**Hand-over after the customer visit: covered litter box for living rooms**

The customer sells to owners who keep one cat indoors in a flat. They want a covered litter box with a door the cat pushes open from either side, and they expect to sell 60,000 a year. It stands in the living room, so the outside should look like woven basketwork.

What they need:

- **Room:** at most 550 mm long, 460 mm wide and 420 mm high. Empty mass 2 kg or less.
- **Litter:** 6 litres, up to 5.5 kg, with grains up to 4 mm.
- **Door:** sill no higher than 120 mm, for older cats. With the door pushed up, a 135 mm round gauge must pass. It opens at 1 N or less at its foot, lets daylight through and falls shut to within 5 degrees. Gaps round it are 5 mm at most, to hold back kicked litter.
- **Carrying:** one hand, with the litter in. The fingers need a space 25 mm deep and 85 mm long.
- **Scoop:** the box carries its own, which must not come loose on the way. Clean litter must fall through it.
- **Supplies:** room for a roll of waste bags, 35 mm across and 65 mm long. Air leaving at the top passes an odour filter that the owner changes without tools.
- **Cleaning:** the box opens without tools, with no more than 25 N from either hand. Surfaces facing the litter are smooth. Spray and grains that hit the walls run back into the litter, not out of a joint.
- **Surroundings:** indoors, with urine, damp litter, washing-up liquid and hand-warm water.
- **Warehouse:** the empty litter pans stack inside each other, each adding 45 mm or less.

Processes and suppliers are open.

---

## What the carrying hand and the cat ask for

A box at its 2 kg limit with 5.5 kg of litter weighs 7.5 kg, or 74 N. A jerk on the stairs can double that, so everything between hand and litter is designed for 150 N.

The cat sets the doorway, and digging sets the walls. Six litres on a floor of about 0.12 m² lie 50 mm deep.

## Where to split the box

Two shells, a tray and a hood, open the whole inside for washing. A split at sill height would give the tray a plain rim. But the litter's surface is about 54 mm above the ground, and a 103 mm sill would leave only 49 mm of tray wall above it. I split at 171 mm, which leaves 117 mm, and dip the tray's front wall to 103 mm under the door.

The hood's skirt passes outside the tray's with 1 mm of play a side, for the scatter of two large mouldings. Inside, a 5 mm lip on the hood hangs into the tray's mouth, which flares at 32 degrees. Drips from the hood land on that slope and run down. No seal is needed.

## Basketwork that leaves its mould

At 60,000 a year both shells are injection moulded in polypropylene, which stands urine and detergent. Thermoforming has cheaper tools, but the smooth inside would then copy the weave.

Walls are 2 mm thick, with 1 mm of relief on the outside only. The weave must leave the tool without slides, so the hood's sides lean 13.5 degrees, its ends 9.5 and the tray's walls 10. The edge of each level strip toward the rim is a ramp that rises 1.1 mm in 7.5 mm, or 8.3 degrees, which is less than any of these slopes.

## Holding the shells together

Four sprung latches would ask two hands to release four places at once. Instead the hood hangs on two fixed hooks at the rear and snaps over a latch near each front corner. The owner pulls two finger lips outward, tips the hood back 26 degrees and slides it off.

Each latch and hook is a pair of lugs on the tray that stand in windows in the hood's skirt. The lugs bite about 2.5 mm at the latches and 3.7 mm at the hooks. Props behind the latch tabs leave 0.4 mm of side play, so 2 mm of bite remains under load.

The latches sit 144 mm ahead of the middle and the hooks about 248 mm behind it. The latches therefore take 248/392 of 150 N, or 95 N, which is 47 N a side. If one lug takes all of that, its bearing stress is 47/(7.5 × 2) = 3 MPa. The end of the tab's front slit is worse: an estimated 22 MPa on average, with a small spot at the notch itself that yields. The skirt must be strengthened round the slit's end until nothing yields, or a full tray may drop; the opening force will rise, but must stay within 25 N a side. This change and all others asked for here hold up release, and none of them is in the model that follows.

## One piece for scoop and handle

Hand grips in the rim would need two hands. A separate handle sunk in the roof leaves the scoop homeless: behind the finger well there are only about 104 mm of flat roof, and the scoop is 245 mm long.

So the scoop is the handle. Its grip bridges a well 55 mm deep, and its blade lies inside the hood, where clinging grains fall back into the tray. At the front, two wings on the grip's tip lift against ledges; at the rear, the blade's rims lift against a lintel. The scoop's own snap carries no weight. Under load, teeth on the wings rise behind the wall of the lid's recess, so the scoop cannot slide. At rest a sprung detent holds it, and a rib under the shut lid blocks its way.

Between supports 146 mm apart, 150 N bends the grip with about 5,500 N·mm. Its ribbed section, 27 mm wide and 17 mm deep, has a modulus near 600 mm³, which gives about 9 MPa. The rear end of the grip is estimated at 16 MPa.

## A door that shuts by weight

The flap turns on two 6 mm pins in 6.4 mm holes, with no spring. An axis at the crown would give more headroom, but there the arch closes in and leaves no jambs to carry full-width bearings. I place the axis at 262 mm, just above the end of the straight jambs. The price is that the cat has the height under the level flap, about 153 mm, and not the arch's full 214 mm.

The flap weighs about 0.09 kg, with its centre some 52 mm below the axis. Holding it level takes 0.9 N × 52/155 = 0.3 N at the foot. Pin friction acts at 3 mm radius; with a coefficient of 0.3 it stops the flap about 1 degree from rest.

The flap is smoked SAN, which lets light through. Its mould parts along the pins.

## Filter and bags under a lid

A compartment in the front of the roof measures 104 × 70 mm at its floor. Nine slots there pass air through a 5 mm pad of carbon-loaded felt and out of 24 vents in the lid. Above the pad are 36 mm to the compartment's rim, enough for the bag roll.

The polypropylene lid snaps over two bars on its left and catches on its right. It opens to 105 degrees and stays there.

## Tools and bought parts

The tray's mould pulls straight: its lugs are flat below and ramped above. The hood needs two side cores, for the pivot holes, and the lid one, for the bores of its clips. The scoop is moulded tilted 9.6 degrees, so that its leaning heel releases. The pad is cut with a steel-rule die from bought felt. There are no screws, springs or seals.

## Order of assembly

1. Put one flap pin in its jamb, spring the arch open 3 mm and let in the other.
2. Lay the pad in its compartment.
3. Lower the scoop into the well and slide it back until it clicks.
4. Press the lid down onto its bars and catch.
5. Hang the hood on the rear hooks and swing it down onto the latches.

## Check against the brief

**Size:** met, 498 × 411 × 376 mm over the latch lips and weave. **Mass:** estimated at 1.8 kg; to be weighed.

**Litter:** met, about 12 litres below the sill. **Scoop slots:** met, 5 mm for 4 mm grains.

**Sill:** met, 103 mm. **Gauge:** met when the flap rests on it, with 153 mm under the level flap and 164 mm between the pivot bosses. At the inward stop the flap's top edge dips and leaves 138 mm; folded right out it leaves only 120 mm, so there the gauge is missed. The outward stop must come at 110 degrees, which leaves 262 − 103 − 51.5 × sin 20° = 141 mm. **Push and return:** met by the sums above, 0.3 N and about 1 degree. **Daylight:** met, through the translucent flap.

**Gaps round the door:** missed. With the flap centred they are 3 to 4 mm at top and bottom and 1 mm at the bosses, but up to 10 mm low at the sides, because the flap widens downward less than the doorway. Some kicked litter will escape there. The flap's sides must follow the doorway's at most 4 mm away, and the tray's dip may have to widen for them.

**Finger room:** met, at least 32 mm deep over 100 mm. **Carrying:** to be tested at 150 N. I expect the seam to open about 2 mm at the latches and 7 mm beside the door. There the 5 mm lip rises clear of the tray's rim and grains can escape, so it must hang deeper. **Scoop staying put:** locked by shape; to be tested in the same lift.

**Bag roll:** met, 35 × 65 mm in a space of 104 × 70 × 36 mm. **Filter:** changed without tools, met. All air through it, missed: the roof is not sealed, so part of the air bypasses the pad. Its effect on odour is to be tested. Should a liner close and smooth the roof's underside, at the price of another mould, of grains caught under the scoop and of about 0.16 kg (0.12 m² at 1.5 mm), which all but uses up the 2 kg? That is for the buyer to say.

**Opening force:** to be tested. I estimate 14 to 17 N a side before the skirt is strengthened, but this relies on the rim bending with the tab; a stiffer rim would raise it sharply.

**Smooth inside:** met on the walls, but for the 2 mm steps of the sunk panels, which must be blended into slopes; missed under the roof, where the well, the compartment and the scoop's slotted blade face the litter, and on the flap, whose back is hollow behind the paw. The paw must give way to a plain flap, with its weight in line with the pins so that it still hangs plumb. **Spray:** at the walls the lip and flare lead it back; to be tested with water. Off the flap it drips onto the level sill and can run out, so the sill must slope inward. **Stacking:** met, 37 mm per tray. **Urine and washing:** polypropylene stands both; the plastic that replaces the flap's SAN is to be tested in both.

**Other weak spots:** the flap can crack if forced past its outward stop with about 17 N at its foot, and the open lid's hinge yields at about 13 N. The hinge must be strengthened, or let go of the lid before it yields. Broken SAN cuts, so the flap must be a tough clear plastic such as transparent ABS, tested at its outward stop and in urine. Some nearly upright shut-off faces in the moulds of hood, lid and scoop will wear early; they need more slope or hardened, replaceable inserts.

design.py (build123d, millimetres) builds the pieces and their assembly, and ends with product, the parts list, where each made piece names the folder of its shop programs. Its other words: bodies: what moves as one, the first standing still; joins: how the copies of a body hold; joints: a tree, each at 0 in the pose drawn; after: joints that move first; holds_by: the pair that keeps a setting, or hand, or load; lifts_off: kept on by its weight, or free to be pulled out; stops: copies that meet at the end of a range; followers: pushed along until they touch; order: each copy with the way it comes from, and how far; show: about six seconds of the product at work; comes_out: pulls right out; limbs: a latch, tab or flap that bends as part of its piece; carries: the load of its use; yearly: how many are made in a year; spec: the ratings, loads, sizes and flows of such a product; turn: leaves its place by turning.

FILE: design.py
"""Covered litter box with a woven relief: tray, hood, swing flap, filter lid and a scoop that is also the handle."""

from functools import cache
from math import cos, radians, sin, sqrt, tan

from build123d import *


# Shells. Heights are from the floor; "out" is measured from the foot of the hood's wall.
WALL = 2
HALF_W, HALF_L, CORNER = 181, 233, 90
SEAT, ROOF = 171, 375  # the rims meet at SEAT
RIM_TOP = SEAT + WALL
SIDE_SLOPE, END_SLOPE, SIDE_SHOULDER, END_SHOULDER = 13.5, 9.5, 85, 35
TRAY_SLOPE, TRAY_FOOT = 10, 28
MOUTH_Z, MOUTH_SLOPE = 155, 32  # the tray flares under the splash lip, so that drips and grains run back in
FOOT_RINGS, FOOT_H, GATE_D = ((230, 350, 35), (90, 90, 44)), 2, 6

# Rims, two side latches and two rear hooks
RIM_OUT, RIM_DRAFT, RIM_EDGE, SKIRT_Z = 14.5, 3, 4.5, 157
RIM_PLAY, SPLASH_LIP, GUIDE_OUT = 1, 5, 1.4
TRAY_RIM_DRAFT, NEST_RIB_Z = 3.5, 134  # with this draft the collars of nested trays pass each other
TAB_W, TAB_OUT, SLIT, TAB_ROOT = 62, 15, 2, 8.5
APRON_L, APRON_Z = 136, 148
LIP_Z, LIP_H, LIP_OUT = 154, 10, 9
WINDOW_W, WINDOW_PITCH, LUG_W, LUG_Z, LUG_OUT = 11, 24, 7.5, 157.5, 16.3
LUG_PLAY, TAB_PLAY, HOOK_OUT, GUSSET_T, GUSSET_YS = 1, 0.4, 17, 1.2, (-21, 0, 21)
LATCH_TURN, LATCH_SHIFT = 5, 7  # a side latch is turned a little into the front corner
LATCHES = [Location((side * (HALF_W - CORNER), CORNER - HALF_L, 0), 90 - side * (90 + LATCH_TURN)) * Pos(CORNER, side * LATCH_SHIFT) for side in (1, -1)]
HOOKS = [Location((x, HALF_L, 0), 90) for x in (-55, 55)]

# Weave
ROW, COLUMN, RELIEF, STRIP_W, STRAND_L = 15, 19, 1, 10.5, 19
RAMP = 7.5  # each strip and strand slopes in on the side toward the rim
SIDE_COLUMNS, CORNER_COLUMNS, END_COLUMNS = 8, 6, 5  # in a quarter of the wall
QUARTER = SIDE_COLUMNS + CORNER_COLUMNS + END_COLUMNS
WEAVE_TOP, HOOD_LOW_ROW, HOOD_ROWS, PANEL_ROWS, TRAY_TOP_ROW, TRAY_ROWS = 346, 185, 11, 11, 152, 9
PANEL_X, PANEL_STEP, PANEL_HALF, PANEL_Z = 73, 1.8, 160, 237
BAND, BAND_HALF = 11, 204
SCALLOP_R, SCALLOP_Z, SCALLOP_STEP, SCALLOP_FOOT = 250, 105, 2, 48

# Doorway: half width and height at the open end, the same where the curve starts, height of the crown
ARCH = (103.5, 145, 89, 254, 319)
DIP = (95, 180, 93, 165, 103)
COLLAR = (101, 180, 99, 148, 65)
FRAME_OUT, COLLAR_SAG, COLLAR_R = 13, 11, 460
PIVOT_Y, PIVOT_Z, PIVOT_D, PIVOT_PLAY, BOSS_X = -224.5, 262, 6, 0.4, 82
FLAP_AXIS = (0, PIVOT_Y, PIVOT_Z - PIVOT_PLAY / 2 + 0.02)  # the pins lie low in their holes

# Flap, from its pivot axis
FLAP_TOP = (88, -88, 83.5, -8, 51.5)
FLAP_BOTTOM = (88, -88, 88, -95, -155.5)
FLAP_WALL, FLAP_DEPTH, FIELD_DEPTH, DOME_H = 2.5, 4.5, 7, 6
PIN_END, PIN_LEAD, CHEEK_X = 86, 0.6, BOSS_X - 1  # where the pins end in the jambs, their lead-in, and where the flap's cheeks stand
SHOULDER_X, SHOULDER_Y, SHOULDER_T = 86, -12, 3.5  # under each pin: the flap's outward stop
BRACE = [(5, 3), (3, -5), (-5, -5), (SHOULDER_Y - 1, 0), (SHOULDER_Y - 1, 3)]  # the cheek's extension behind each pin
FIELD_AT, FIELD = -48, [(0, 84), (31, 82), (52, 62), (72, 36), (79, 0), (67, -36), (62, -64), (40, -82), (0, -77)]
TOES, TOE = [(22, -3, -5), (50, -43, -8)], (18, 28)  # x, height and lean; half axes
PAD_AT, PAD = -88, [(0, 39), (17, 30), (31, 8), (46, -10), (39, -26), (17, -25), (0, -21)]
BUTTON_AT, BUTTON_R = -63, 13

# Roof
WELL_W, WELL_L, WELL_DRAFT = 136, 132, 9
WELL_Z, LEDGE_Z, BIN_Z = 320, 352, 311  # floors of the well, the lid's recess and the compartment
WELL_H, LEDGE_H = ROOF - WELL_Z, LEDGE_Z - WELL_Z
LINTEL_HALF, LINTEL_H, LINTEL_T, SILL_Y = 56, 12, 1.6, 62.5  # over and under the way for the scoop's blade
BIN_Y, BIN_W, BIN_L, BIN_R, FILTER_T = -130, 104, 70, 6, 5
SLOT_W, SLOT_PITCH, AIR_SLOTS, SIEVE_SLOTS = 5, 10, 9, 7  # in the compartment's floor and the scoop's blade
SPRUE_Y = 5 * COLUMN  # a pad in the roof's weave takes the sprue
LID_HALF, LID_REAR, LID_OVAL, LID_TIP, LID_GAP, HINGE_GAP = 66.5, -88, -166, -198, 1, 3
VENT_Y, VENT_PITCH, VENT, VENT_COLUMNS, VENT_ROWS = -123, 16, (3.6, 5), 8, 3
THUMB_Y, THUMB_W, THUMB_OUT, THUMB_T, THUMB_ROOM = -135, 16, 16, 2.3, 7
HINGE_X, HINGE_Z, HINGE_YS, HINGE_D, HINGE_PLAY = -63, 369.5, (-99, -155), 3.5, 0.25
CLIP_W, CLIP_R, CLIP_SNAP, EAR_T, EAR_R = 4.5, 3.4, 0.35, 2.4, 2.1
RIB_T, RIB_H, LOCK_H, REST_YS = 1.2, 7, 11, (-93, -160)
CATCH_Y, CATCH_W, CATCH_T, CATCH_Z, CATCH_BITE = -108, 16, 1.5, 358, 1.2

# Scoop, with heights from the well's floor
GRIP_HALF, GRIP_WALL, GRIP_R, GRIP_EDGE, GRIP_TIP = 14, 3, 9, 2, LID_REAR + 0.5
GRIP_TOPS = [(GRIP_TIP, WELL_H - 6), (25, WELL_H - 2), (48, WELL_H), (68, WELL_H)]
ARCH_START, ARCH_RISE, BRACKET_Y, BRACKET_R = -64, 10, 44, 15
GRIP_SLOT_W, GRIP_SLOT_PITCH, GRIP_SLOT_YS, RAIL_EDGE = 4.8, 7.5, (-60, 28), 0.8
HEEL_Y, HEEL_T, BLADE_HALF = WELL_L / 2, 2.4, 39
SCOOP_TILT = WELL_DRAFT + 0.6  # the scoop leaves its mould along the leaning heel
BLADE_TIP, BLADE_RIM, BLADE_WALL, SIEVE_Y, SIEVE_L = 158, 90, 2.5, 116, 42
WING_HALF, WING_L, WING_T, TOOTH_H, SCOOP_PLAY = 20, 18, 3.5, 1.5, 0.3
TONGUE_W, TONGUE_ROOT, DETENT_H = 22, 88, 1.5
HANG_Y, HANG = -75, (12, 9)


def slope(degrees):
    return tan(radians(degrees))


def drafted(width, length, radius, narrow, wide, degrees, at=(0, 0)):
    """A block with round corners that has these sizes at height narrow and grows toward height wide."""
    with BuildPart() as block:
        with BuildSketch(Plane((*at, narrow))):
            if radius:
                RectangleRounded(width, length, radius)
            else:
                Rectangle(width, length)
        extrude(amount=wide - narrow)
        draft(block.faces().filter_by(Axis.Z, reverse=True), Plane((0, 0, narrow), z_dir=(0, 0, narrow - wide)), degrees)
    return block.part


def rim(out, top, bottom, degrees, edge=0):
    """A slab that follows the rim and widens downward by the given angle."""
    slab = drafted(2 * (HALF_W + out), 2 * (HALF_L + out), CORNER + out, top, bottom, degrees)
    return slab.fillet(edge, slab.edges().group_by(Axis.Z)[-1]) if edge else slab


def bow(sizes, inset=0):
    """A three-centred arch, or one upside down, on two leaning sides."""
    foot_x, low, spring_x, high, top = sizes
    foot, spring = Vector(foot_x - inset, low), Vector(spring_x - inset, high)
    crown = Vector(0, top - inset if top > low else top + inset)
    corner = spring + (spring - foot) * ((crown.Y - high) / (high - low))
    a, b, c = (crown - corner).length, (spring - corner).length, (spring - crown).length
    haunch = (spring * a + crown * b + corner * c) / (a + b + c)
    with BuildSketch() as shape:
        with BuildLine():
            Polyline((0, low), foot, spring)
            TangentArc(spring, haunch, tangent=spring - foot)
            TangentArc(crown, haunch, tangent=(1, 0))
            mirror(about=Plane.YZ)
        make_face()
    return shape.sketch


def prism(outline, plane, start, end):
    """An outline, or a list of corners, drawn on the plane and extruded from start to end."""
    with BuildPart() as bar:
        with BuildSketch(plane.offset(start)):
            if isinstance(outline, list):
                Polygon(*outline, align=None)
            else:
                add(outline)
        extrude(amount=end - start, dir=plane.z_dir)
    return bar.part


def through_front(sizes, inset=0):
    """An arch driven through the front wall."""
    return prism(bow(sizes, inset), Plane.XZ, HALF_L - 35, HALF_L + 80)


def both_sides(shape):
    return [shape, shape.mirror(Plane.YZ)]


# The weave: level strips that pass over and under groups of three upright strands


@cache
def strip(length, sag):
    """A strip between two strand groups; it arches out of a wall that itself bulges by sag."""
    rise = RELIEF + sag + 0.3
    radius = length**2 / (8 * rise) + rise / 2
    angle, crest, half = 2 * Vector(radius - rise, length / 2).get_angle(Vector(1, 0)), RELIEF + sag, STRIP_W / 2
    section = [(-half, crest - 1.4), (-half, crest - RELIEF - 0.1), (RAMP - half, crest), (half, crest), (half, crest - 1.4)]
    axis = Axis((0, 0, crest - radius), (0, 1, 0))
    with BuildPart() as pad:
        with BuildSketch(Plane.YZ):
            Polygon(*section, align=None)
        revolve(axis=axis, revolution_arc=angle)
    return pad.part.solid().rotate(axis, -angle / 2)


@cache
def strands(width, sag):
    """Three strands side by side, where they cross over a strip."""
    top, half = RELIEF + sag, STRAND_L / 2
    ridges = [(width * (k / 6 - 0.5), top if k % 2 else top - width / 24) for k in range(1, 6)]
    with BuildPart() as pad:
        add(prism([(width / 2, -0.5), *ridges[::-1], (-width / 2, -0.5)], Plane.XZ, -half, half))
        add(prism([(-half, -1), (half, -1), (half, top + 0.1), (1.5 * RAMP - half, top + 0.1), (-half, -0.2)], Plane.YZ, -width, width), mode=Mode.INTERSECT)
    return pad.part.solid()


def weave(surface, columns, rows, field):
    """One strip or strand group in each cell of surface(column, row), as far as it lies in the field. Rows count away from the rim."""
    pads = []
    for i in columns:
        for j in rows:
            left, middle, right, low, high = (surface(i + u, j + v) for u, v in ((-0.7, 0), (0, 0), (0.7, 0), (0, -0.6), (0, 0.6)))
            along, over = right - left, (i + j) % 2
            normal = along.cross(high - low).normalized()
            chord = (left + right) / 2 if over else (low + high) / 2 + (left + right - middle * 2) / 16
            sag = round(max((middle - chord).dot(normal), 0), 1)
            pad = strip(round(along.length), sag) if over else strands(round(along.length * 0.36), sag)
            pads.append(Plane(chord, along, normal).location * pad)
    return Compound([pad for pad in (Compound(pads) & field).solids() if pad.volume > 8])


def round_wall(plan, column, z):
    """The place of a column at height z, from the middle of the right side to the middle of the rear."""
    half_w, half_l, corner = plan(z)
    turn = radians(90 * min(max((column - SIDE_COLUMNS) / CORNER_COLUMNS, 0), 1))
    x = (half_w - corner) * min((QUARTER - column) / END_COLUMNS, 1) + corner * cos(turn)
    y = (half_l - corner) * min(column / SIDE_COLUMNS, 1) + corner * sin(turn)
    return Vector(x, y, z)


def quadrant():
    """The right rear quarter of the room that the box stands in."""
    return Solid.make_box(HALF_L + 50, HALF_L + 50, ROOF + 50, Plane.XY.offset(-10))


def woven(shell, *fields):
    """A quarter of the shell with its weave, mirrored to make the whole."""
    part = (shell & quadrant()).solid()
    for pads in fields:
        part = part.fuse(pads)
    for plane in (Plane.YZ, Plane.XZ):
        part = part.fuse(part.mirror(plane), glue=True)
    return part


# Tray


def tray_plan(z, depth=0):
    """Half width, half length and corner radius of the tray at height z."""
    out = (z - SEAT) * slope(TRAY_SLOPE) - depth / cos(radians(TRAY_SLOPE))
    return HALF_W + out, HALF_L + out, CORNER + out


def flank(half, wide, narrow, degrees, radius):
    """A bar along the box, with this half width at height wide, that leans in to two round edges at height narrow."""
    inner = half - abs(wide - narrow) * slope(degrees)
    with BuildSketch() as section:
        Polygon((-half, wide), (half, wide), (inner, narrow), (-inner, narrow), align=None)
        fillet(section.vertices().filter_by_position(Axis.Y, narrow - 1, narrow + 1), radius)
    return prism(section.sketch, Plane.XZ, -HALF_L, HALF_L)


def scallop(grow=0):
    """The smooth arch low on the right side."""
    return prism(Pos(0, SCALLOP_Z - SCALLOP_R) * Face(Wire.make_circle(SCALLOP_R + grow)), Plane.YZ, 90 - grow, HALF_W)


def bowl(depth, top):
    """All of the tray's bowl that lies this deep under its outer skin."""
    floor = FOOT_H + depth
    half_w, half_l, corner = tray_plan(floor, depth)
    sunk = flank(tray_plan(SEAT, depth + SCALLOP_STEP)[0], SEAT, floor - 1, TRAY_SLOPE, SCALLOP_FOOT - depth)
    with BuildPart() as form:
        add(drafted(2 * half_w, 2 * half_l, corner, floor, top, TRAY_SLOPE))
        fillet(form.edges().group_by(Axis.Z)[0], TRAY_FOOT - depth)
        add(both_sides(scallop(depth) - sunk), mode=Mode.SUBTRACT)
    return form.part


def tray_mouth(depth, top):
    """The flared mouth of the tray, this deep under its outer skin."""
    inset = 10 * slope(MOUTH_SLOPE) + depth / cos(radians(MOUTH_SLOPE))
    half_w, half_l, corner = (size - inset for size in tray_plan(MOUTH_Z))
    return drafted(2 * half_w, 2 * half_l, corner, MOUTH_Z - 10, top, MOUTH_SLOPE)


def lugs(out, depth):
    """The two lugs of a latch or hook, ramped on top and hollow below."""
    x, top = out - 0.85 * depth, SEAT - 1.5 - depth
    side = prism([(6.5, LUG_Z - 1), (x + 0.05, LUG_Z - 1), (x, LUG_Z + 2.5), (LUG_OUT - 5 - 0.85 * depth, top), (6.5, top)], Plane.XZ, -TAB_W, TAB_W)
    return [side & block for block in at_windows(LUG_W - 1.6 * depth, SEAT, LUG_Z - 2)]


def tray_skirt(depth):
    """The tray's turned-down rim, which follows the dip under the doorway as a hollow collar."""
    out = RIM_OUT - WALL - RIM_PLAY
    with BuildPart() as form:
        add(rim(out - depth, SEAT - depth, COLLAR[-1] - 5, TRAY_RIM_DRAFT, RIM_EDGE - WALL + 0.5 - depth))
        with Locations(Location((0, COLLAR_SAG - HALF_L - out - COLLAR_R, SEAT), (-TRAY_RIM_DRAFT, 0, 0))):
            Cylinder(COLLAR_R + depth, 2 * SEAT, mode=Mode.SUBTRACT)
        add(through_front(DIP, -depth), mode=Mode.SUBTRACT)
        add([place * lug for places, tip in ((LATCHES, LUG_OUT), (HOOKS, HOOK_OUT)) for place in places for lug in lugs(tip, depth)])
    return form.part


def above_tray_hem():
    """All that lies above the lower edge of the tray's skirt and collar."""
    return prism([(-300, LUG_Z), (300, LUG_Z), (300, 250), (-300, 250)], Plane.YZ, -300, 300) + through_front(COLLAR)


def at_windows(width, narrow, wide, radius=0):
    """A block across the rim at each of the two windows of a latch or hook."""
    start = TAB_ROOT if radius else 0
    return [drafted(30, width, radius, narrow, wide, 2, (start + 15, side * WINDOW_PITCH / 2)) for side in (-1, 1)]


def cross_ribs(narrow, wide, places=(Location(),)):
    """Thin blocks across the rim, beside and between the lugs."""
    return [place * drafted(30, GUSSET_T, 0, narrow, wide, 1, (5, y)) for place in places for y in GUSSET_YS]


def tray_rim():
    # Props behind each tab keep it from curling in under load
    low, high = (TAB_OUT - WALL - TAB_PLAY + (SEAT - z) * slope(RIM_DRAFT) for z in (LUG_Z - 1, SEAT - 7))
    prop = prism([(5, LUG_Z - 1), (low, LUG_Z - 1), (high, SEAT - 7), (7, SEAT - 1), (5, SEAT - 1)], Plane.XZ, -TAB_W, TAB_W)
    with BuildPart() as ring:
        add([tray_skirt(0), *[latch * (prop & rib) for latch in LATCHES for rib in cross_ribs(SEAT, MOUTH_Z)]])
        add(tray_skirt(WALL), mode=Mode.SUBTRACT)
        add(above_tray_hem(), mode=Mode.INTERSECT)
        add(tray_mouth(0, SEAT))
        add(Compound(cross_ribs(LUG_Z + 0.5, SEAT, LATCHES + HOOKS)) & tray_skirt(WALL / 2))  # gussets tie the lugs to the wall
        # Ribs on which nested trays stand
        for x, y in ((1, 1), (-1, 1), (-1, -1), (1, -1)):
            diagonal = Location((x * (HALF_W - CORNER), y * (HALF_L - CORNER), 0), 45 * y * (2 - x))
            add(diagonal * drafted(20, GUSSET_T, 0.5, NEST_RIB_Z, SEAT - 1, 0.5, (CORNER, 0)))
        add(bowl(WALL / 2, SEAT + 1), mode=Mode.SUBTRACT)
    return ring.part


@cache
def make_tray():
    pads = weave(lambda i, j: round_wall(tray_plan, QUARTER - i, TRAY_TOP_ROW - j * ROW), range(QUARTER + 1), range(TRAY_ROWS), quadrant() - scallop(0.6))
    with BuildPart() as tray:
        add(woven(bowl(0, SEAT) - bowl(WALL, SEAT + 1), pads))
        feet = [drafted(w, l, r, 0, FOOT_H + 1, 5) - drafted(w - 4, l - 4, r - 2, FOOT_H + 1, 0, 5) for w, l, r in FOOT_RINGS]
        add([tray_rim(), *feet, Solid.make_cone(GATE_D / 2, GATE_D / 2 + 0.5, FOOT_H + 1)])
        add([through_front(DIP), tray_mouth(WALL, SEAT + 1)], mode=Mode.SUBTRACT)
        # Guides outside the splash lip keep the hood from spreading off the lugs
        add(Compound(cross_ribs(SEAT, MOUTH_Z, LATCHES)) & (tray_mouth(WALL / 2, SEAT + 1) - rim(GUIDE_OUT, SEAT + 1, MOUTH_Z - 1, -12)))
    return tray.part


# Hood


def lean(z, degrees, shoulder, depth):
    """How far a wall of the hood has come in at height z."""
    rise, radius = z - ROOF + shoulder, shoulder - depth
    if rise < radius * sin(radians(degrees)):
        return (z - RIM_TOP) * slope(degrees) + depth / cos(radians(degrees))
    return (ROOF - shoulder - RIM_TOP) * slope(degrees) + shoulder / cos(radians(degrees)) - sqrt(max(radius**2 - rise**2, 0))


def hood_plan(z, depth=0):
    """Half width, half length and corner radius of the hood at height z."""
    end = lean(z, END_SLOPE, END_SHOULDER, depth)
    return HALF_W - lean(z, SIDE_SLOPE, SIDE_SHOULDER, depth), HALF_L - end, CORNER - 1.25 * end


@cache
def dome(depth):
    """The hood's plain form, this deep under its outer skin."""
    # Heights at which the side shoulder and the end shoulder start, and at which they reach the roof
    side, end = (ROOF - r + (r - depth) * sin(radians(a)) for r, a in ((SIDE_SHOULDER, SIDE_SLOPE), (END_SHOULDER, END_SLOPE)))
    top = ROOF - depth
    with BuildPart() as form:
        for heights in ([SEAT - depth, side], [side + (end - side) * k / 3 for k in range(4)], [top - (top - end) * (1 - k / 6) ** 2 for k in range(7)]):
            for z in heights:
                half_w, half_l, corner = hood_plan(z, depth)
                with BuildSketch(Plane.XY.offset(z)):
                    RectangleRounded(2 * half_w, 2 * half_l, corner)
            loft()
    return form.part


def side_panel(grow=0):
    """The U above the smooth band, on the right side."""
    with BuildSketch() as outline:
        with Locations((0, ROOF + 5)):
            Ellipse(ROOF + 5 - PANEL_Z + grow, PANEL_HALF + grow, rotation=90)
    return prism(outline.sketch, Plane.YZ, PANEL_X - grow, HALF_W)


def on_panel(column, row):
    """A place on the right side panel; rows count from the roof's edge down, as negative numbers."""
    radius = SIDE_SHOULDER - PANEL_STEP
    run = (1 - row) * ROW
    turn = min(run / radius, radians(90 - SIDE_SLOPE))
    straight = run - turn * radius
    x = hood_plan(ROOF)[0] + radius * sin(turn) + straight * cos(turn)
    return Vector(x, column * COLUMN, ROOF - SIDE_SHOULDER + radius * cos(turn) - straight * sin(turn))


def lid_outline(grow=0, swing=0):
    """A rectangle with a half oval in front; swing is room for the hinge side to turn in."""
    right, left, bend = LID_HALF + grow, LID_HALF + grow + swing, LID_OVAL - 2.5 * swing
    with BuildSketch() as outline:
        with BuildLine():
            Polyline((right, LID_OVAL), (right, LID_REAR + grow), (-left, LID_REAR + grow), (-left, bend))
            EllipticalCenterArc((0, bend), left, bend - LID_TIP + grow, start_angle=180, arc_size=90)
            EllipticalCenterArc((0, LID_OVAL), right, LID_OVAL - LID_TIP + grow, start_angle=270, arc_size=90)
        make_face()
    return outline.sketch


@cache
def roof_pockets(grow):
    """The finger well, the grip's notch, the lid's recess with its thumb notch, and the compartment."""
    top, g, shrink = ROOF + 3, 2 * grow, 2 * (ROOF - WELL_Z) * slope(WELL_DRAFT)
    with BuildPart() as pockets:
        for z, gap in ((LEDGE_Z - grow, LID_GAP - 0.6), (top, LID_GAP + 0.1)):
            with BuildSketch(Plane.XY.offset(z)):
                add(lid_outline(gap + grow, HINGE_GAP))
        loft()
        add(drafted(WELL_W - shrink + g, WELL_L - shrink + g, 1 + grow, WELL_Z - grow, top, WELL_DRAFT))
        add(drafted(2 * GRIP_HALF + g, 50, 1, LEDGE_Z - grow, top, 1, (0, -WELL_L / 2 - 10)))
        add(drafted(BIN_W + g, BIN_L + g, BIN_R + grow, BIN_Z - grow, top, 2, (0, BIN_Y)))
        add(drafted(2 * (THUMB_OUT + THUMB_ROOM) + g, THUMB_W + 6 + g, 10 + grow, ROOF - 12 - grow, top, 10, (LID_HALF, THUMB_Y)))
    return pockets.part


def door_frame():
    """The raised edge round the arch, before the doorway is opened."""
    front = [(-HALF_L - FRAME_OUT + (z - RIM_TOP) * slope(END_SLOPE), z) for z in (SEAT, ROOF)]
    return through_front(ARCH) & prism([*front, (0, ROOF), (0, SEAT)], Plane.YZ, -HALF_W, HALF_W)

@cache
def hood_form(depth):
    """All of the hood above its rim that lies this deep under its outer skin."""
    step = depth + PANEL_STEP
    with BuildPart() as form:
        add(dome(depth))
        add(both_sides(side_panel(depth) - flank(hood_plan(SEAT, step)[0], SEAT, ROOF - step, SIDE_SLOPE, SIDE_SHOULDER - step)), mode=Mode.SUBTRACT)
    return form.part


def hood_skirt(depth):
    """The hood's rim, with a flat tab at each latch that flares into a finger lip."""
    top, bottom = RIM_TOP - depth, LIP_Z - LIP_H - 1
    knee = TAB_OUT - depth + (RIM_TOP - LIP_Z) * slope(RIM_DRAFT)
    with BuildSketch() as tab:
        Polygon((0, bottom), (knee + LIP_OUT - depth / 3, bottom), (knee, LIP_Z - depth / 3), (TAB_OUT - depth, top), (0, top), align=None)
        fillet(tab.vertices().group_by(Axis.Y)[-1].sort_by(Axis.X)[-1], RIM_EDGE - depth)
    tabs = [latch * prism(tab.sketch, Plane.XZ, -(TAB_W + SLIT) / 2, (TAB_W + SLIT) / 2) for latch in LATCHES]
    return rim(RIM_OUT - depth, top, bottom, RIM_DRAFT, RIM_EDGE - depth) + tabs


def below_hood_hem():
    """All that lies under the lower edge of the hood's skirt, which deepens toward each latch and hook."""
    half = (TAB_W + SLIT) / 2
    with BuildSketch() as apron:
        Polygon((half, SKIRT_Z + 1), (half, APRON_Z), (half + 4, APRON_Z), (APRON_L / 2, SKIRT_Z), (APRON_L / 2, SKIRT_Z + 1), align=None)
        mirror(about=Plane.YZ)
        with Locations((0, SKIRT_Z + 1)):
            RectangleRounded(TAB_W + 1, 2 * (LIP_H + 2), LIP_H + 1)
    sill = [(-half - 10, SKIRT_Z + 1), (10 - half, APRON_Z), (half - 10, APRON_Z), (half + 10, SKIRT_Z + 1)]
    aprons = [latch * prism(apron.sketch, Plane.YZ, -45, 35) for latch in LATCHES] + [hook * prism(sill, Plane.YZ, -10, 35) for hook in HOOKS]
    return prism([(-300, 100), (300, 100), (300, SKIRT_Z), (-300, SKIRT_Z)], Plane.YZ, -300, 300) - aprons


def latch_openings():
    """Two windows at each latch and hook, and two slits at each latch; all have round ends at the root."""
    slits = [drafted(30, SLIT - 0.5, 0.7, LIP_Z - LIP_H - 2, RIM_TOP + 1, 1, (TAB_ROOT + 15, side * (TAB_W + SLIT) / 2)) for side in (-1, 1)]
    windows = at_windows(WINDOW_W, LUG_Z - LUG_PLAY, RIM_TOP + 1, 2.5)
    return [latch * cut for latch in LATCHES for cut in slits + windows] + [hook * cut for hook in HOOKS for cut in windows]


def heel(z):
    """The back of the scoop's heel at this height over the well's floor."""
    return HEEL_Y + HEEL_T - (WELL_H - z) * slope(WELL_DRAFT)


def blade_frame():
    """A lintel under the roof, which the heel laps and the blade's rims lift on, and a sill under the heel"""
    lintel = drafted(2 * LINTEL_HALF, 10, 4, ROOF - LINTEL_H, ROOF - 1, WELL_DRAFT, (0, heel(WELL_H - LINTEL_H) + LINTEL_T - 5))
    return [lintel, drafted(2 * BLADE_HALF - 12, 12, 2, WELL_Z, WELL_Z - WALL, -3, (0, SILL_Y - 6))]


def roof_openings():
    """Air slots under the filter, and the way through the well's rear wall for the scoop's blade."""
    slots = [drafted(SLOT_W, BIN_L - 14, 2, BIN_Z - WALL - 1, BIN_Z + 1, 3, ((k - AIR_SLOTS // 2) * SLOT_PITCH, BIN_Y)) for k in range(AIR_SLOTS)]
    way = prism([(50, -1), (SILL_Y, -1), (SILL_Y, 0), *[(heel(z), z) for z in (WELL_H - LINTEL_H, WELL_H + 3)], (50, WELL_H + 3)], Plane.YZ, -60, 60)
    return [*slots, Pos(0, 0, WELL_Z) * (way & Pos(0, 0, SCOOP_PLAY) * pan(-SCOOP_PLAY))]


def under_ledges():
    """Openings that widen downward, no larger than the steel that forms the ledges for the scoop's wings and the lid's catch, and the hinge bars"""
    below, wide = LEDGE_Z - WALL - 1, WING_HALF - GRIP_HALF + 0.5
    wing = drafted(wide, WING_L + 0.6, 0, LEDGE_Z + WING_T + TOOTH_H + SCOOP_PLAY, below, 3, (GRIP_HALF + wide / 2, GRIP_TIP + WING_L / 2 + 0.2))
    catch = drafted(2 * WALL, CATCH_W + 1, 0, CATCH_Z, below, 3, (LID_HALF + LID_GAP / 2 + WALL, CATCH_Y))
    return [*both_sides(wing), catch, *[drafted(HINGE_D + 0.1, CLIP_W + 0.9, 0, HINGE_Z, below, 0.6, (HINGE_X, y)) for y in HINGE_YS]]


def lid_seats():
    """Two ears for each hinge bar, and two posts on which the shut lid rests"""
    foot, shelf = LEDGE_Z - 1 - HINGE_Z, -7.5
    with BuildSketch() as ear:
        Polygon((-8.5, foot), (6.5, foot), (EAR_R, EAR_R + 0.3), (-EAR_R, EAR_R + 0.3), (-EAR_R - 0.15, shelf), (-8.5, shelf), align=None)
        fillet(ear.vertices().group_by(Axis.Y)[-1], EAR_R - 0.2)
    bar = Pos(HINGE_X, 0, HINGE_Z) * prism(ear.sketch, Plane.XZ, 0, HALF_L)
    ears = [bar & drafted(30, EAR_T, 0, HINGE_Z + 3, LEDGE_Z - 2, 0.5, (HINGE_X, y + side * (CLIP_W + 0.8 + EAR_T) / 2)) for y in HINGE_YS for side in (-1, 1)]
    return ears + [drafted(6, 1.6, 0.5, ROOF - WALL, LEDGE_Z - 1, 0.5, (LID_HALF - 1, y)) for y in REST_YS]


def on_hinge(d, start, end):
    """A round bar on the lid's axis."""
    return Solid.make_cylinder(d / 2, end - start, Plane((HINGE_X, start, HINGE_Z), z_dir=(0, 1, 0)))


def pivot_boss():
    """A bearing for the flap's pin inside the right jamb; it runs up into the arch."""
    radius = (PIVOT_D + PIVOT_PLAY) / 2 + WALL
    with BuildSketch() as outline:
        Circle(radius)
        Polygon((radius, 0), (radius + 0.5, 20), (-radius - 0.5, 20), (-radius, 0), align=None)
    bar = Pos(0, PIVOT_Y, PIVOT_Z) * prism(outline.sketch, Plane.YZ, 0, HALF_W)
    return bar & drafted(20, 40, 0, PIVOT_Z - radius - 1, PIVOT_Z + 20, 1, (BOSS_X + 10.1, PIVOT_Y))


def pivot_bore(reach):
    return Solid.make_cylinder((PIVOT_D + PIVOT_PLAY) / 2, reach, Plane((BOSS_X - 1, PIVOT_Y, PIVOT_Z), z_dir=(1, 0, 0)))


def hood_weave():
    """The weave of the walls under the smooth band, of the side panel, and of the roof."""
    with BuildSketch() as band:
        with BuildLine():
            Polyline((-BAND_HALF, WEAVE_TOP), (-HALF_L, WEAVE_TOP), (-HALF_L, ROOF), (HALF_L, ROOF), (HALF_L, WEAVE_TOP), (BAND_HALF, WEAVE_TOP))
            ThreePointArc((BAND_HALF, WEAVE_TOP), (0, PANEL_Z - BAND), (-BAND_HALF, WEAVE_TOP))
        make_face()
    walls = quadrant() - prism(band.sketch, Plane.YZ, -HALF_W, HALF_W)
    roof = Solid.make_box(WELL_W / 2 - 1, -LID_OVAL - 3, ROOF + 5)
    return [weave(lambda i, j: round_wall(hood_plan, i, HOOD_LOW_ROW + j * ROW), range(QUARTER + 1), range(HOOD_ROWS), walls),
            weave(on_panel, range(PANEL_HALF // COLUMN + 1), range(1 - PANEL_ROWS, 1), quadrant() & side_panel(0.4)),
            weave(lambda i, j: Vector(-j * ROW, i * COLUMN, ROOF), range(4, 10), range(-4, 1), roof)]


def hood_rim():
    with BuildPart() as ring:
        add([hood_skirt(0), door_frame()])
        add([hood_skirt(WALL), below_hood_hem(), dome(WALL / 2), *latch_openings()], mode=Mode.SUBTRACT)
        # Splash lip
        add(rim(0.2, SEAT, SEAT - SPLASH_LIP, -6) - rim(-1.3, SEAT, SEAT - SPLASH_LIP, 1))
    return ring.part


@cache
def make_hood():
    with BuildPart() as hood:
        add(woven(hood_form(0) - hood_form(WALL), *hood_weave()))
        add([hood_rim(), roof_pockets(WALL) & hood_form(WALL / 2), *blade_frame()])
        add(Solid.make_cone(GATE_D / 2 + 0.5, GATE_D / 2, 1 + RELIEF, Plane((0, SPRUE_Y, ROOF - 1))))
        doorway = through_front(ARCH, WALL) - both_sides(pivot_boss())
        add([roof_pockets(0) - lid_seats(), doorway, *roof_openings(), *under_ledges(), *both_sides(pivot_bore(10))], mode=Mode.SUBTRACT)
        add([on_hinge(HINGE_D, y - CLIP_W / 2 - EAR_T, y + CLIP_W / 2 + EAR_T) for y in HINGE_YS])
    return hood.part


# Lid, in the hood's coordinates


def vents():
    return [drafted(*VENT, 1, ROOF - WALL - 0.5, ROOF + 2, 3, ((j - (VENT_COLUMNS - 1) / 2) * ROW, VENT_Y + (i - VENT_ROWS // 2) * VENT_PITCH))
            for j in range(VENT_COLUMNS) for i in range(VENT_ROWS)]


def lid_catch():
    """A springy leg that covers its window, with a barb: a lead-in below, and a 45 degree ramp above that a pull on the tab cams out"""
    tip, top, foot = LID_GAP / 2 + CATCH_BITE + 0.1, CATCH_Z - CATCH_BITE - 0.2, LEDGE_Z + 0.4
    side = [(-CATCH_T, ROOF - 0.5), (0.35 - CATCH_T, foot), (0.2, foot), (tip, top - 0.5), (tip, top), (0.3, top + tip - 0.3), (0.15, ROOF - 0.5)]
    return Pos(LID_HALF, CATCH_Y) * (prism(side, Plane.XZ, -CATCH_W, CATCH_W) & drafted(10, CATCH_W, 0, LEDGE_Z, ROOF, 0.6))


def hinge_clip(y):
    """A clip that snaps down over a hinge bar; its mouth looks sideways when the lid stands open"""
    throat, top = HINGE_D / 2 - CLIP_SNAP, ROOF - 1 - HINGE_Z
    with BuildSketch() as clip:
        Circle(CLIP_R)
        Polygon((CLIP_R, 0), (CLIP_R + 0.05, top), (-CLIP_R - 0.05, top), (-CLIP_R, 0), align=None)
        Polygon((throat - 0.02, 0), (throat, -1.5), (throat + 1, -4), (-throat - 1, -4), (-throat, -1.5), (0.02 - throat, 0), align=None, mode=Mode.SUBTRACT)
    return Pos(HINGE_X, y, HINGE_Z) * prism(clip.sketch, Plane.XZ, -CLIP_W, CLIP_W) & drafted(20, CLIP_W, 0, HINGE_Z - 4, ROOF, 0.6, (HINGE_X, y))


@cache
def make_lid():
    under, lock_y = ROOF - WALL, LID_REAR - 0.8
    with BuildPart() as lid:
        add(prism(lid_outline(), Plane.XY, LEDGE_Z, ROOF + 1))
        add(dome(0), mode=Mode.INTERSECT)
        add(dome(WALL), mode=Mode.SUBTRACT)
        add(drafted(2 * THUMB_OUT, THUMB_W, 7, ROOF - 0.2, ROOF - 0.2 - THUMB_T, 2, (LID_HALF, THUMB_Y)))
        # Ribs stiffen the lid; the rearmost, on two gussets, stands before the scoop's tip as its second lock
        rib = prism([(HINGE_X, under + 1), (HINGE_X, under - 0.5), (HINGE_X + 3, under - 1.5), (HINGE_X + 6, under - RIB_H), (LID_HALF - 15, under - RIB_H), (LID_HALF - 2, under + 1)], Plane.XZ, 0, HALF_L)
        add([rib & drafted(2 * LID_HALF, RIB_T, 0, under - RIB_H - 1, under + 1, 0.5, (0, y)) for y in HINGE_YS])
        add(drafted(RIB_T, HINGE_YS[0] - HINGE_YS[1], 0, under - RIB_H, under + 1, 0.5, (HINGE_X + 7, sum(HINGE_YS) / 2)))
        add(drafted(2 * WING_HALF, RIB_T, 0.4, under - LOCK_H, under + 1, 0.5, (0, lock_y)))
        gusset = prism([(lock_y, under + 1), (lock_y, under - LOCK_H), (HINGE_YS[0], under - RIB_H), (HINGE_YS[0], under + 1)], Plane.YZ, 0, WING_HALF)
        add(both_sides(gusset & drafted(RIB_T, 60, 0, under - LOCK_H, under + 1, 0.5, (GRIP_HALF / 2, lock_y))))
        add([lid_catch(), *map(hinge_clip, HINGE_YS)])
        add([*vents(), on_hinge(HINGE_D + HINGE_PLAY, HINGE_YS[1] - CLIP_W, LID_REAR)], mode=Mode.SUBTRACT)
        # A bead parts the smooth oval from the woven field
        add(drafted(2 * LID_HALF - 10, 1.2, 0.5, ROOF + RELIEF / 2, ROOF - 0.5, 10, (1.5, LID_OVAL + 1)))
        field = prism([(HINGE_X + 5.5, LID_OVAL + 2), (LID_HALF - 2, LID_OVAL + 2), (LID_HALF - 2, LID_REAR - 2), (HINGE_X + 5.5, LID_REAR - 2)], Plane.XY, under, ROOF + 3)
        add(weave(lambda i, j: Vector(-j * ROW, VENT_Y + (i + 0.5) * VENT_PITCH, ROOF), range(-3, 3), range(-4, 5), field))
    return lid.part


# Flap: x along the pivot axis, y up, z toward the outside


def paw_outline(points):
    with BuildSketch() as outline:
        with BuildLine():
            Spline(*points, *[(-x, y) for x, y in points[-2:0:-1]], periodic=True)
        make_face()
    return outline.sketch


def mound(outline, levels):
    """A loft through copies of an outline, each at a (height, scale)."""
    with BuildPart() as form:
        for z, size in levels:
            with BuildSketch(Plane.XY.offset(z)):
                add(outline.scale(size, about=(0, 0, 0)))
        loft()
    return form.part


def flap_form(depth):
    """All that lies behind the flap's face by this depth or more."""
    face = FLAP_DEPTH - depth
    field = face - FIELD_DEPTH
    swell = [(field - 0.5, 1), (field + 0.42 * DOME_H, 0.8), (field + 0.8 * DOME_H, 0.48), (field + DOME_H, 0.1)]
    with BuildSketch() as toe:
        Ellipse(*TOE)
    with BuildSketch() as button:
        Circle(BUTTON_R - 0.7 * depth)
    with BuildPart() as form:
        for z, inset in ((-12, depth - 0.6), (face * 0.4, depth + 0.1), (face * 0.8, depth + 1.4), (face, 4 + depth / 2)):
            with BuildSketch(Plane.XY.offset(z)):
                add([bow(FLAP_TOP, inset), bow(FLAP_BOTTOM, inset)])
        loft(ruled=True)
        # The edge steps in to a flat cheek at each pivot boss
        add(both_sides(drafted(20, 50, 0.5 + depth, -13, face + 1, 1, (CHEEK_X + 10.2 - depth, SHOULDER_Y + 25.2 - depth))), mode=Mode.SUBTRACT)
        add(Pos(0, FIELD_AT) * mound(paw_outline(FIELD), [(face + 0.5, 1), (field, 0.9)]), mode=Mode.SUBTRACT)
        add([Location((side * x, y, 0), side * turn) * mound(toe.sketch, swell) for x, y, turn in TOES for side in (-1, 1)])
        add(Pos(0, PAD_AT) * mound(paw_outline(PAD), swell))
        add(Pos(0, BUTTON_AT, 0) * mound(button.sketch, [(field - 1, 1), (field + 4, 0.85), (field + DOME_H + 0.5, 0.5), (field + DOME_H + 1.3, 0.1)]))
    return form.part


def behind_flap_edge():
    """All that lies behind the pivot axis, round the sunk field."""
    return Solid.make_box(300, 400, 60, Plane((-150, -250, -60))) - Pos(0, FIELD_AT) * mound(paw_outline(FIELD), [(-61, 0.9), (1, 1.01)])


def pivot_pin():
    """A pin with a lead-in, the brace behind it, and the square shoulder that meets the front of the door's frame."""
    with BuildPart() as pin:
        with BuildSketch(Plane.YZ.offset(CHEEK_X - 1)):
            Circle(PIVOT_D / 2)
        extrude(amount=PIN_END - CHEEK_X + 1)
        chamfer(pin.edges().sort_by(Axis.X)[-1], PIN_LEAD)
        add(prism(BRACE, Plane.YZ, 0, PIN_END) & drafted(FLAP_WALL - 0.2, 60, 0, -6, FLAP_DEPTH, 1, (CHEEK_X - 1.5, 0)))
        add(drafted(8, SHOULDER_T, 0.5, FLAP_DEPTH, 0, 2, (SHOULDER_X - 4, SHOULDER_Y - SHOULDER_T / 2)))
    return pin.part


@cache
def make_flap():
    with BuildPart() as flap:
        add(flap_form(0))
        add([flap_form(FLAP_WALL), behind_flap_edge()], mode=Mode.SUBTRACT)
        add(both_sides(pivot_pin()))
    return flap.part


# Scoop: the origin is the middle of the well's floor


def grip(depth):
    """The rounded grip, which rises toward the blade."""
    with BuildPart() as form:
        for y, top in GRIP_TOPS:
            with BuildSketch(Plane.XZ.offset(-y)) as section:
                with Locations((0, -1)):
                    Trapezoid(2 * (GRIP_HALF + 0.4 - depth), top + 1 - depth, 88.7, align=(Align.CENTER, Align.MIN))
                fillet(section.vertices().group_by(Axis.Y)[-1], GRIP_R - depth)
        loft(ruled=True)
    return form.part


def tilted(block, y, z=0):
    """A block that leans along the pull of the scoop's mould."""
    return Location((0, y, z), (-SCOOP_TILT, 0, 0)) * block


def under_grip(grow=0):
    """The arched finger room under the grip, as far back as the bracket that stands on the well's floor."""
    start, crown = (ARCH_START, LEDGE_H), (BRACKET_Y, LEDGE_H + ARCH_RISE)
    with BuildSketch() as room:
        with BuildLine():
            Polyline(crown, (BRACKET_Y + 100 * slope(WELL_DRAFT), crown[1] - 100), (-250, crown[1] - 100), (-250, LEDGE_H), start)
            TangentArc(start, crown, tangent=(1, 0))
        make_face()
        fillet(room.vertices().sort_by(Axis.Y)[-1], BRACKET_R)
        if grow:
            offset(amount=grow)
    return prism(room.sketch, Plane.YZ, -120, 120)


def blade_side(half):
    """The blade as seen from the side: its rims lie under the lintel, and run down to a thin lip."""
    rims, toe = WELL_H - LINTEL_H - SCOOP_PLAY, HEEL_Y - WELL_H * slope(SCOOP_TILT + 0.6)
    return prism([(toe, 0), (BLADE_TIP, 0), (BLADE_TIP, 0.8), (BLADE_TIP - 6, BLADE_WALL + 0.5), (BLADE_RIM, rims),
                  (heel(rims), rims), (heel(WELL_H), WELL_H), (HEEL_Y, WELL_H)], Plane.YZ, -half, half)


def pan(depth):
    """The blade's trough, this deep under its outer skin."""
    top = WELL_H + 3
    return flank(BLADE_HALF + top * slope(WELL_DRAFT) - depth, top, depth, WELL_DRAFT, 6 - depth)


def behind(y, z, degrees):
    """All that lies behind a plane through this place that leans back by this angle."""
    low, high = -5, WELL_H + 5
    return prism([(y + (h - z) * slope(degrees), h) for h in (low, high)] + [(HALF_L, high), (HALF_L, low)], Plane.YZ, -120, 120)


def scoop_openings():
    """The hole to hang it by; sieve slots, and a slit round the detent's tongue"""
    def through(width, length, radius, y, x=0):
        return tilted(drafted(width, length, radius, -8, 10, 1, (x, 0)), y)
    slots = [through(SLOT_W, SIEVE_L, 2.3, SIEVE_Y, (k - SIEVE_SLOTS // 2) * SLOT_PITCH) for k in range(SIEVE_SLOTS)]
    start = heel(0) + 0.6
    slit = [through(1.6, TONGUE_ROOT - start, 0.7, (TONGUE_ROOT + start) / 2, side * (TONGUE_W / 2 + 1)) for side in (-1, 1)]
    return [*slots, *slit, through(TONGUE_W + 2, 1.5, 0, start + 0.8), tilted(drafted(*HANG, 4, -10, 5, 3), HANG_Y, WELL_H - 6)]


def grip_pocket(width, front, rear, x=0):
    """A pocket from below, between these places at the ledge's height."""
    block = drafted(width, rear - front, 2, WELL_H - LEDGE_H + 5, -LEDGE_H - 10, 0.6, (x, 0))
    return grip(GRIP_WALL) & tilted(block, (front + rear) / 2, LEDGE_H)


def wings():
    """Under load the wings rise to their ledges, and their teeth stand behind the wall of the lid's recess"""
    def block(width, front, rear, height, x):
        side = [(front, 0), (rear, 0), (rear + height * slope(WELL_DRAFT), height), (front + height * slope(SCOOP_TILT + 1), height)]
        return Pos(0, 0, LEDGE_H) * (prism(side, Plane.YZ, -WING_HALF - 1, WING_HALF + 1) & drafted(width, 300, 0, height, 0, 1, (x, 0)))
    rear, tooth = GRIP_TIP + WING_L - 1, WING_HALF - GRIP_HALF - WALL - 0.5
    return [block(2 * WING_HALF, GRIP_TIP + 0.3, rear, WING_T, 0), *both_sides(block(tooth, GRIP_TIP + WALL - 0.2, rear, WING_T + TOOTH_H, WING_HALF - tooth / 2 - 0.05))]

@cache
def make_scoop():
    room, (front, rear), inside = under_grip(), GRIP_SLOT_YS, 2 * GRIP_SLOT_PITCH + GRIP_SLOT_W
    with BuildPart() as scoop:
        add(grip(0) & behind(GRIP_TIP + 0.1, LEDGE_H, SCOOP_TILT + 0.6))
        add(room, mode=Mode.SUBTRACT)
        fillet([edge for edge in scoop.edges(Select.NEW) if abs(edge.center().X) > GRIP_HALF / 2], GRIP_EDGE)
        # Three slots leave four round rails for the fingers
        add([grip_pocket(GRIP_SLOT_W, front, rear, k * GRIP_SLOT_PITCH) for k in (-1, 0, 1)], mode=Mode.SUBTRACT)
        fillet([edge for edge in scoop.edges(Select.NEW) if room.distance_to(edge @ 0.5) < 0.01], RAIL_EDGE)
        add(behind(heel(0) - 1, 0, WELL_DRAFT), mode=Mode.SUBTRACT)
        split(bisect_by=Plane.XY)
        add([*wings(), (pan(0) & blade_side(60)) - (pan(BLADE_WALL) & behind(heel(0), 0, WELL_DRAFT))])
        pockets = [grip_pocket(inside, GRIP_TIP + 3.5, front - 3.5), grip_pocket(inside, rear + 3.5, heel(LEDGE_H) - 3.2)]
        add([*pockets, *scoop_openings()], mode=Mode.SUBTRACT)
        # The detent snaps down behind the sill
        bump = [(SILL_Y - 0.3, 0.5), (SILL_Y + 0.2 + DETENT_H, -DETENT_H), (SILL_Y + 3, -DETENT_H), (SILL_Y + 9, 0.5)]
        add(prism(bump, Plane.YZ, 1 - TONGUE_W / 2, TONGUE_W / 2 - 1))
    return scoop.part


def make_filter():
    """A pad of carbon-loaded felt that covers the air slots"""
    with BuildPart() as pad:
        with BuildSketch():
            RectangleRounded(BIN_W, BIN_L, BIN_R)
        extrude(amount=FILTER_T)
    return pad.part


if __name__ == "__main__":
    assembly = Compound(children=[
        Location() * make_tray(),  # Tray-1
        Location() * make_hood(),  # Hood-1
        Location() * make_lid(),  # Lid-1
        Location(FLAP_AXIS, (90, 0, 0)) * make_flap(),  # Flap-1
        Location((0, 0, WELL_Z)) * make_scoop(),  # Scoop-1
        Location((0, BIN_Y, BIN_Z)) * make_filter(),  # Filter pad-1
    ])

TAUPE = "#7d7262 plastic"
LATCH_NAMES = ("right latch", "left latch")
LATCH_OPEN, CATCH_OPEN, DETENT_OPEN, HOOD_OPEN, HOOD_OFF = 13.5, 6, 4.2, 26, 200
FLAP_OUT, FLAP_IN, LID_OPEN, SCOOP_TRAVEL = -138.4, 110.3, 104.6, 107  # where each meets its stop
HOOK_AXIS = (0, HALF_L + RIM_OUT - WALL + 1, LUG_Z + 1.5)  # the hood tips on its rear skirt


def latch_limb(name, latch):
    """The tab of a latch, which bends outward just under the edge of the rim."""
    ends = [(latch * Pos(TAB_OUT, side * (TAB_W + SLIT) / 2)).position for side in (-1, 1)]
    out, root = Vector(*map(round, Plane(latch).x_dir)), RIM_TOP - RIM_EDGE
    corners = [ends[0] - 9 * out + (0, 0, LIP_Z - LIP_H - 2), ends[1] + 9 * out + (0, 0, root), ends[0] + 15 * out + (0, 0, root), ends[1] + 15 * out + (0, 0, root)]
    return {"name": name, "of": "Hood-1", "box": [list(map(min, *corners)), list(map(max, *corners))],
            "at": (latch * Pos(TAB_OUT - WALL / 2, 0, root)).position, "axis": -Plane(latch).y_dir, "range": [0, LATCH_OPEN]}


product = {
    "name": "Covered litter box",
    "yearly": 60000,
    "pieces": {
        "Tray": {"folder": "tray", "material": "PP", "finish": TAUPE},
        "Hood": {"folder": "hood", "material": "PP", "finish": TAUPE},
        "Lid": {"folder": "lid", "material": "PP", "finish": TAUPE},
        "Scoop": {"folder": "scoop", "material": "PP", "finish": TAUPE},
        "Flap": {"folder": "flap", "material": "SAN", "finish": "#45463f smoked translucent plastic"},
        "Filter pad": {"folder": "filter_pad", "material": "felt", "finish": "black felt"},  # a fleece loaded with activated carbon
    },
    "bodies": {"tray": ["Tray-1"], "hood": ["Hood-1", "Filter pad-1"], "flap": ["Flap-1"], "lid": ["Lid-1"], "scoop": ["Scoop-1"]},
    # The snaps hold between bodies: the latches, the flap's pins, the lid's clips and the scoop's detent
    "joins": [["Filter pad-1", "Hood-1", "rests"], ["Hood-1", "Tray-1", "snap"], ["Flap-1", "Hood-1", "snap"], ["Lid-1", "Hood-1", "snap"], ["Scoop-1", "Hood-1", "snap"]],
    "limbs": [latch_limb(name, latch) for name, latch in zip(LATCH_NAMES, LATCHES)] + [
        {"name": "catch", "of": "Lid-1", "box": [[LID_HALF - 3, CATCH_Y - CATCH_W, LEDGE_Z], [LID_HALF + 3, CATCH_Y + CATCH_W, ROOF - WALL - 0.5]],
         "at": [LID_HALF - CATCH_T / 2, CATCH_Y, ROOF - WALL - 0.5], "axis": [0, 1, 0], "range": [0, CATCH_OPEN]},
        {"name": "detent", "of": "Scoop-1", "box": [[-TONGUE_W / 2 - 1, SILL_Y - 1.3, -DETENT_H - 1], [TONGUE_W / 2 + 1, TONGUE_ROOT - 0.5, BLADE_WALL + 0.5]],
         "at": [0, TONGUE_ROOT - 0.5, WELL_Z + BLADE_WALL / 2], "axis": [-1, 0, 0], "range": [0, DETENT_OPEN]}],
    "joints": [
        # With the side latches pulled the hood tips back, and then comes off its rear hooks
        {"name": "lift", "type": "turn-slide", "on": "tray", "moves": "hood", "at": HOOK_AXIS, "axis": [0, 1, 0], "about": [-1, 0, 0],
         "range": {"turn": [0, HOOD_OPEN], "slide": [0, HOOD_OFF]}, "comes_out": True, "holds_by": "hand",
         "after": {**dict.fromkeys(LATCH_NAMES, LATCH_OPEN), "lift.turn": HOOD_OPEN}},
        # Inward the flap meets the compartment's floor; outward its shoulders meet the door's frame
        {"name": "swing", "type": "hinge", "on": "hood", "moves": "flap", "at": FLAP_AXIS, "axis": [1, 0, 0], "range": [FLAP_OUT, FLAP_IN], "holds_by": "hand"},
        {"name": "open", "type": "hinge", "on": "hood", "moves": "lid", "at": [HINGE_X, VENT_Y, HINGE_Z], "axis": [0, -1, 0], "range": [0, LID_OPEN]},
        # The scoop lifts out near the end of its travel
        {"name": "draw", "type": "slide", "on": "hood", "moves": "scoop", "at": [0, 0, LEDGE_Z], "axis": [0, -1, 0], "range": [0, SCOOP_TRAVEL], "after": {"open": LID_OPEN}, "lifts_off": True},
    ],
    "followers": [{"joint": limb, "between": [limb, "Hood-1"], "toward": -1} for limb in ("catch", "detent")],
    "stops": [
        {"joint": "lift.turn", "at": 0, "between": ["Hood-1", "Tray-1"]},
        *[{"joint": "swing", "at": end, "between": ["Flap-1", "Hood-1"]} for end in (FLAP_OUT, FLAP_IN)],
        *[{"joint": "open", "at": end, "between": ["Lid-1", "Hood-1"]} for end in (0, LID_OPEN)],
        *[{"joint": "draw", "at": end, "between": ["Scoop-1", "Hood-1"]} for end in (0, SCOOP_TRAVEL)],
    ],
    "order": [
        {"put": ["Tray-1"]},
        {"group": "hood", "steps": [
            {"put": ["Hood-1"]},
            {"put": ["Flap-1"], "from": [0, -1, 0], "travel": 40},  # one pin goes in first, and the open arch is sprung 3 mm for the other
            {"put": ["Filter pad-1"], "from": [0, 0, 1], "travel": 70},
            {"put": ["Scoop-1"], "path": [[0, 5 - SCOOP_TRAVEL, 0], [0, 0, 65]]},
            {"put": ["Lid-1"], "from": [0, 0, 1], "travel": 40}]},
        {"put": ["@hood"], "turn": {"at": HOOK_AXIS, "axis": [-1, 0, 0], "angle": HOOD_OPEN}, "path": [[0, 7, 0], [0, 40, 70]]},
    ],
    "show": [
        {"move": {"swing": 80}, "seconds": 0.8}, {"move": {"swing": -70}, "seconds": 1}, {"move": {"swing": 0}, "seconds": 0.5},
        {"move": {"open": LID_OPEN}, "seconds": 0.7}, {"move": {"draw": SCOOP_TRAVEL}, "seconds": 0.7},
        {"move": {"draw": 0}, "seconds": 0.5}, {"move": {"open": 0}, "seconds": 0.5},
        {"move": dict.fromkeys(LATCH_NAMES, LATCH_OPEN), "seconds": 0.3}, {"move": {"lift.turn": HOOD_OPEN}, "seconds": 1},
    ],
    "carries": [{"on": ["Tray-1"], "newtons": 150, "at": [0, 0, FOOT_H + WALL]}],
    "spec": {"size": [500, 400, 380], "grams": 1800, "loads": [{"on": "Scoop-1", "newtons": 150, "way": [0, 0, 1], "at": [0, 0, LEDGE_Z]}]},
}
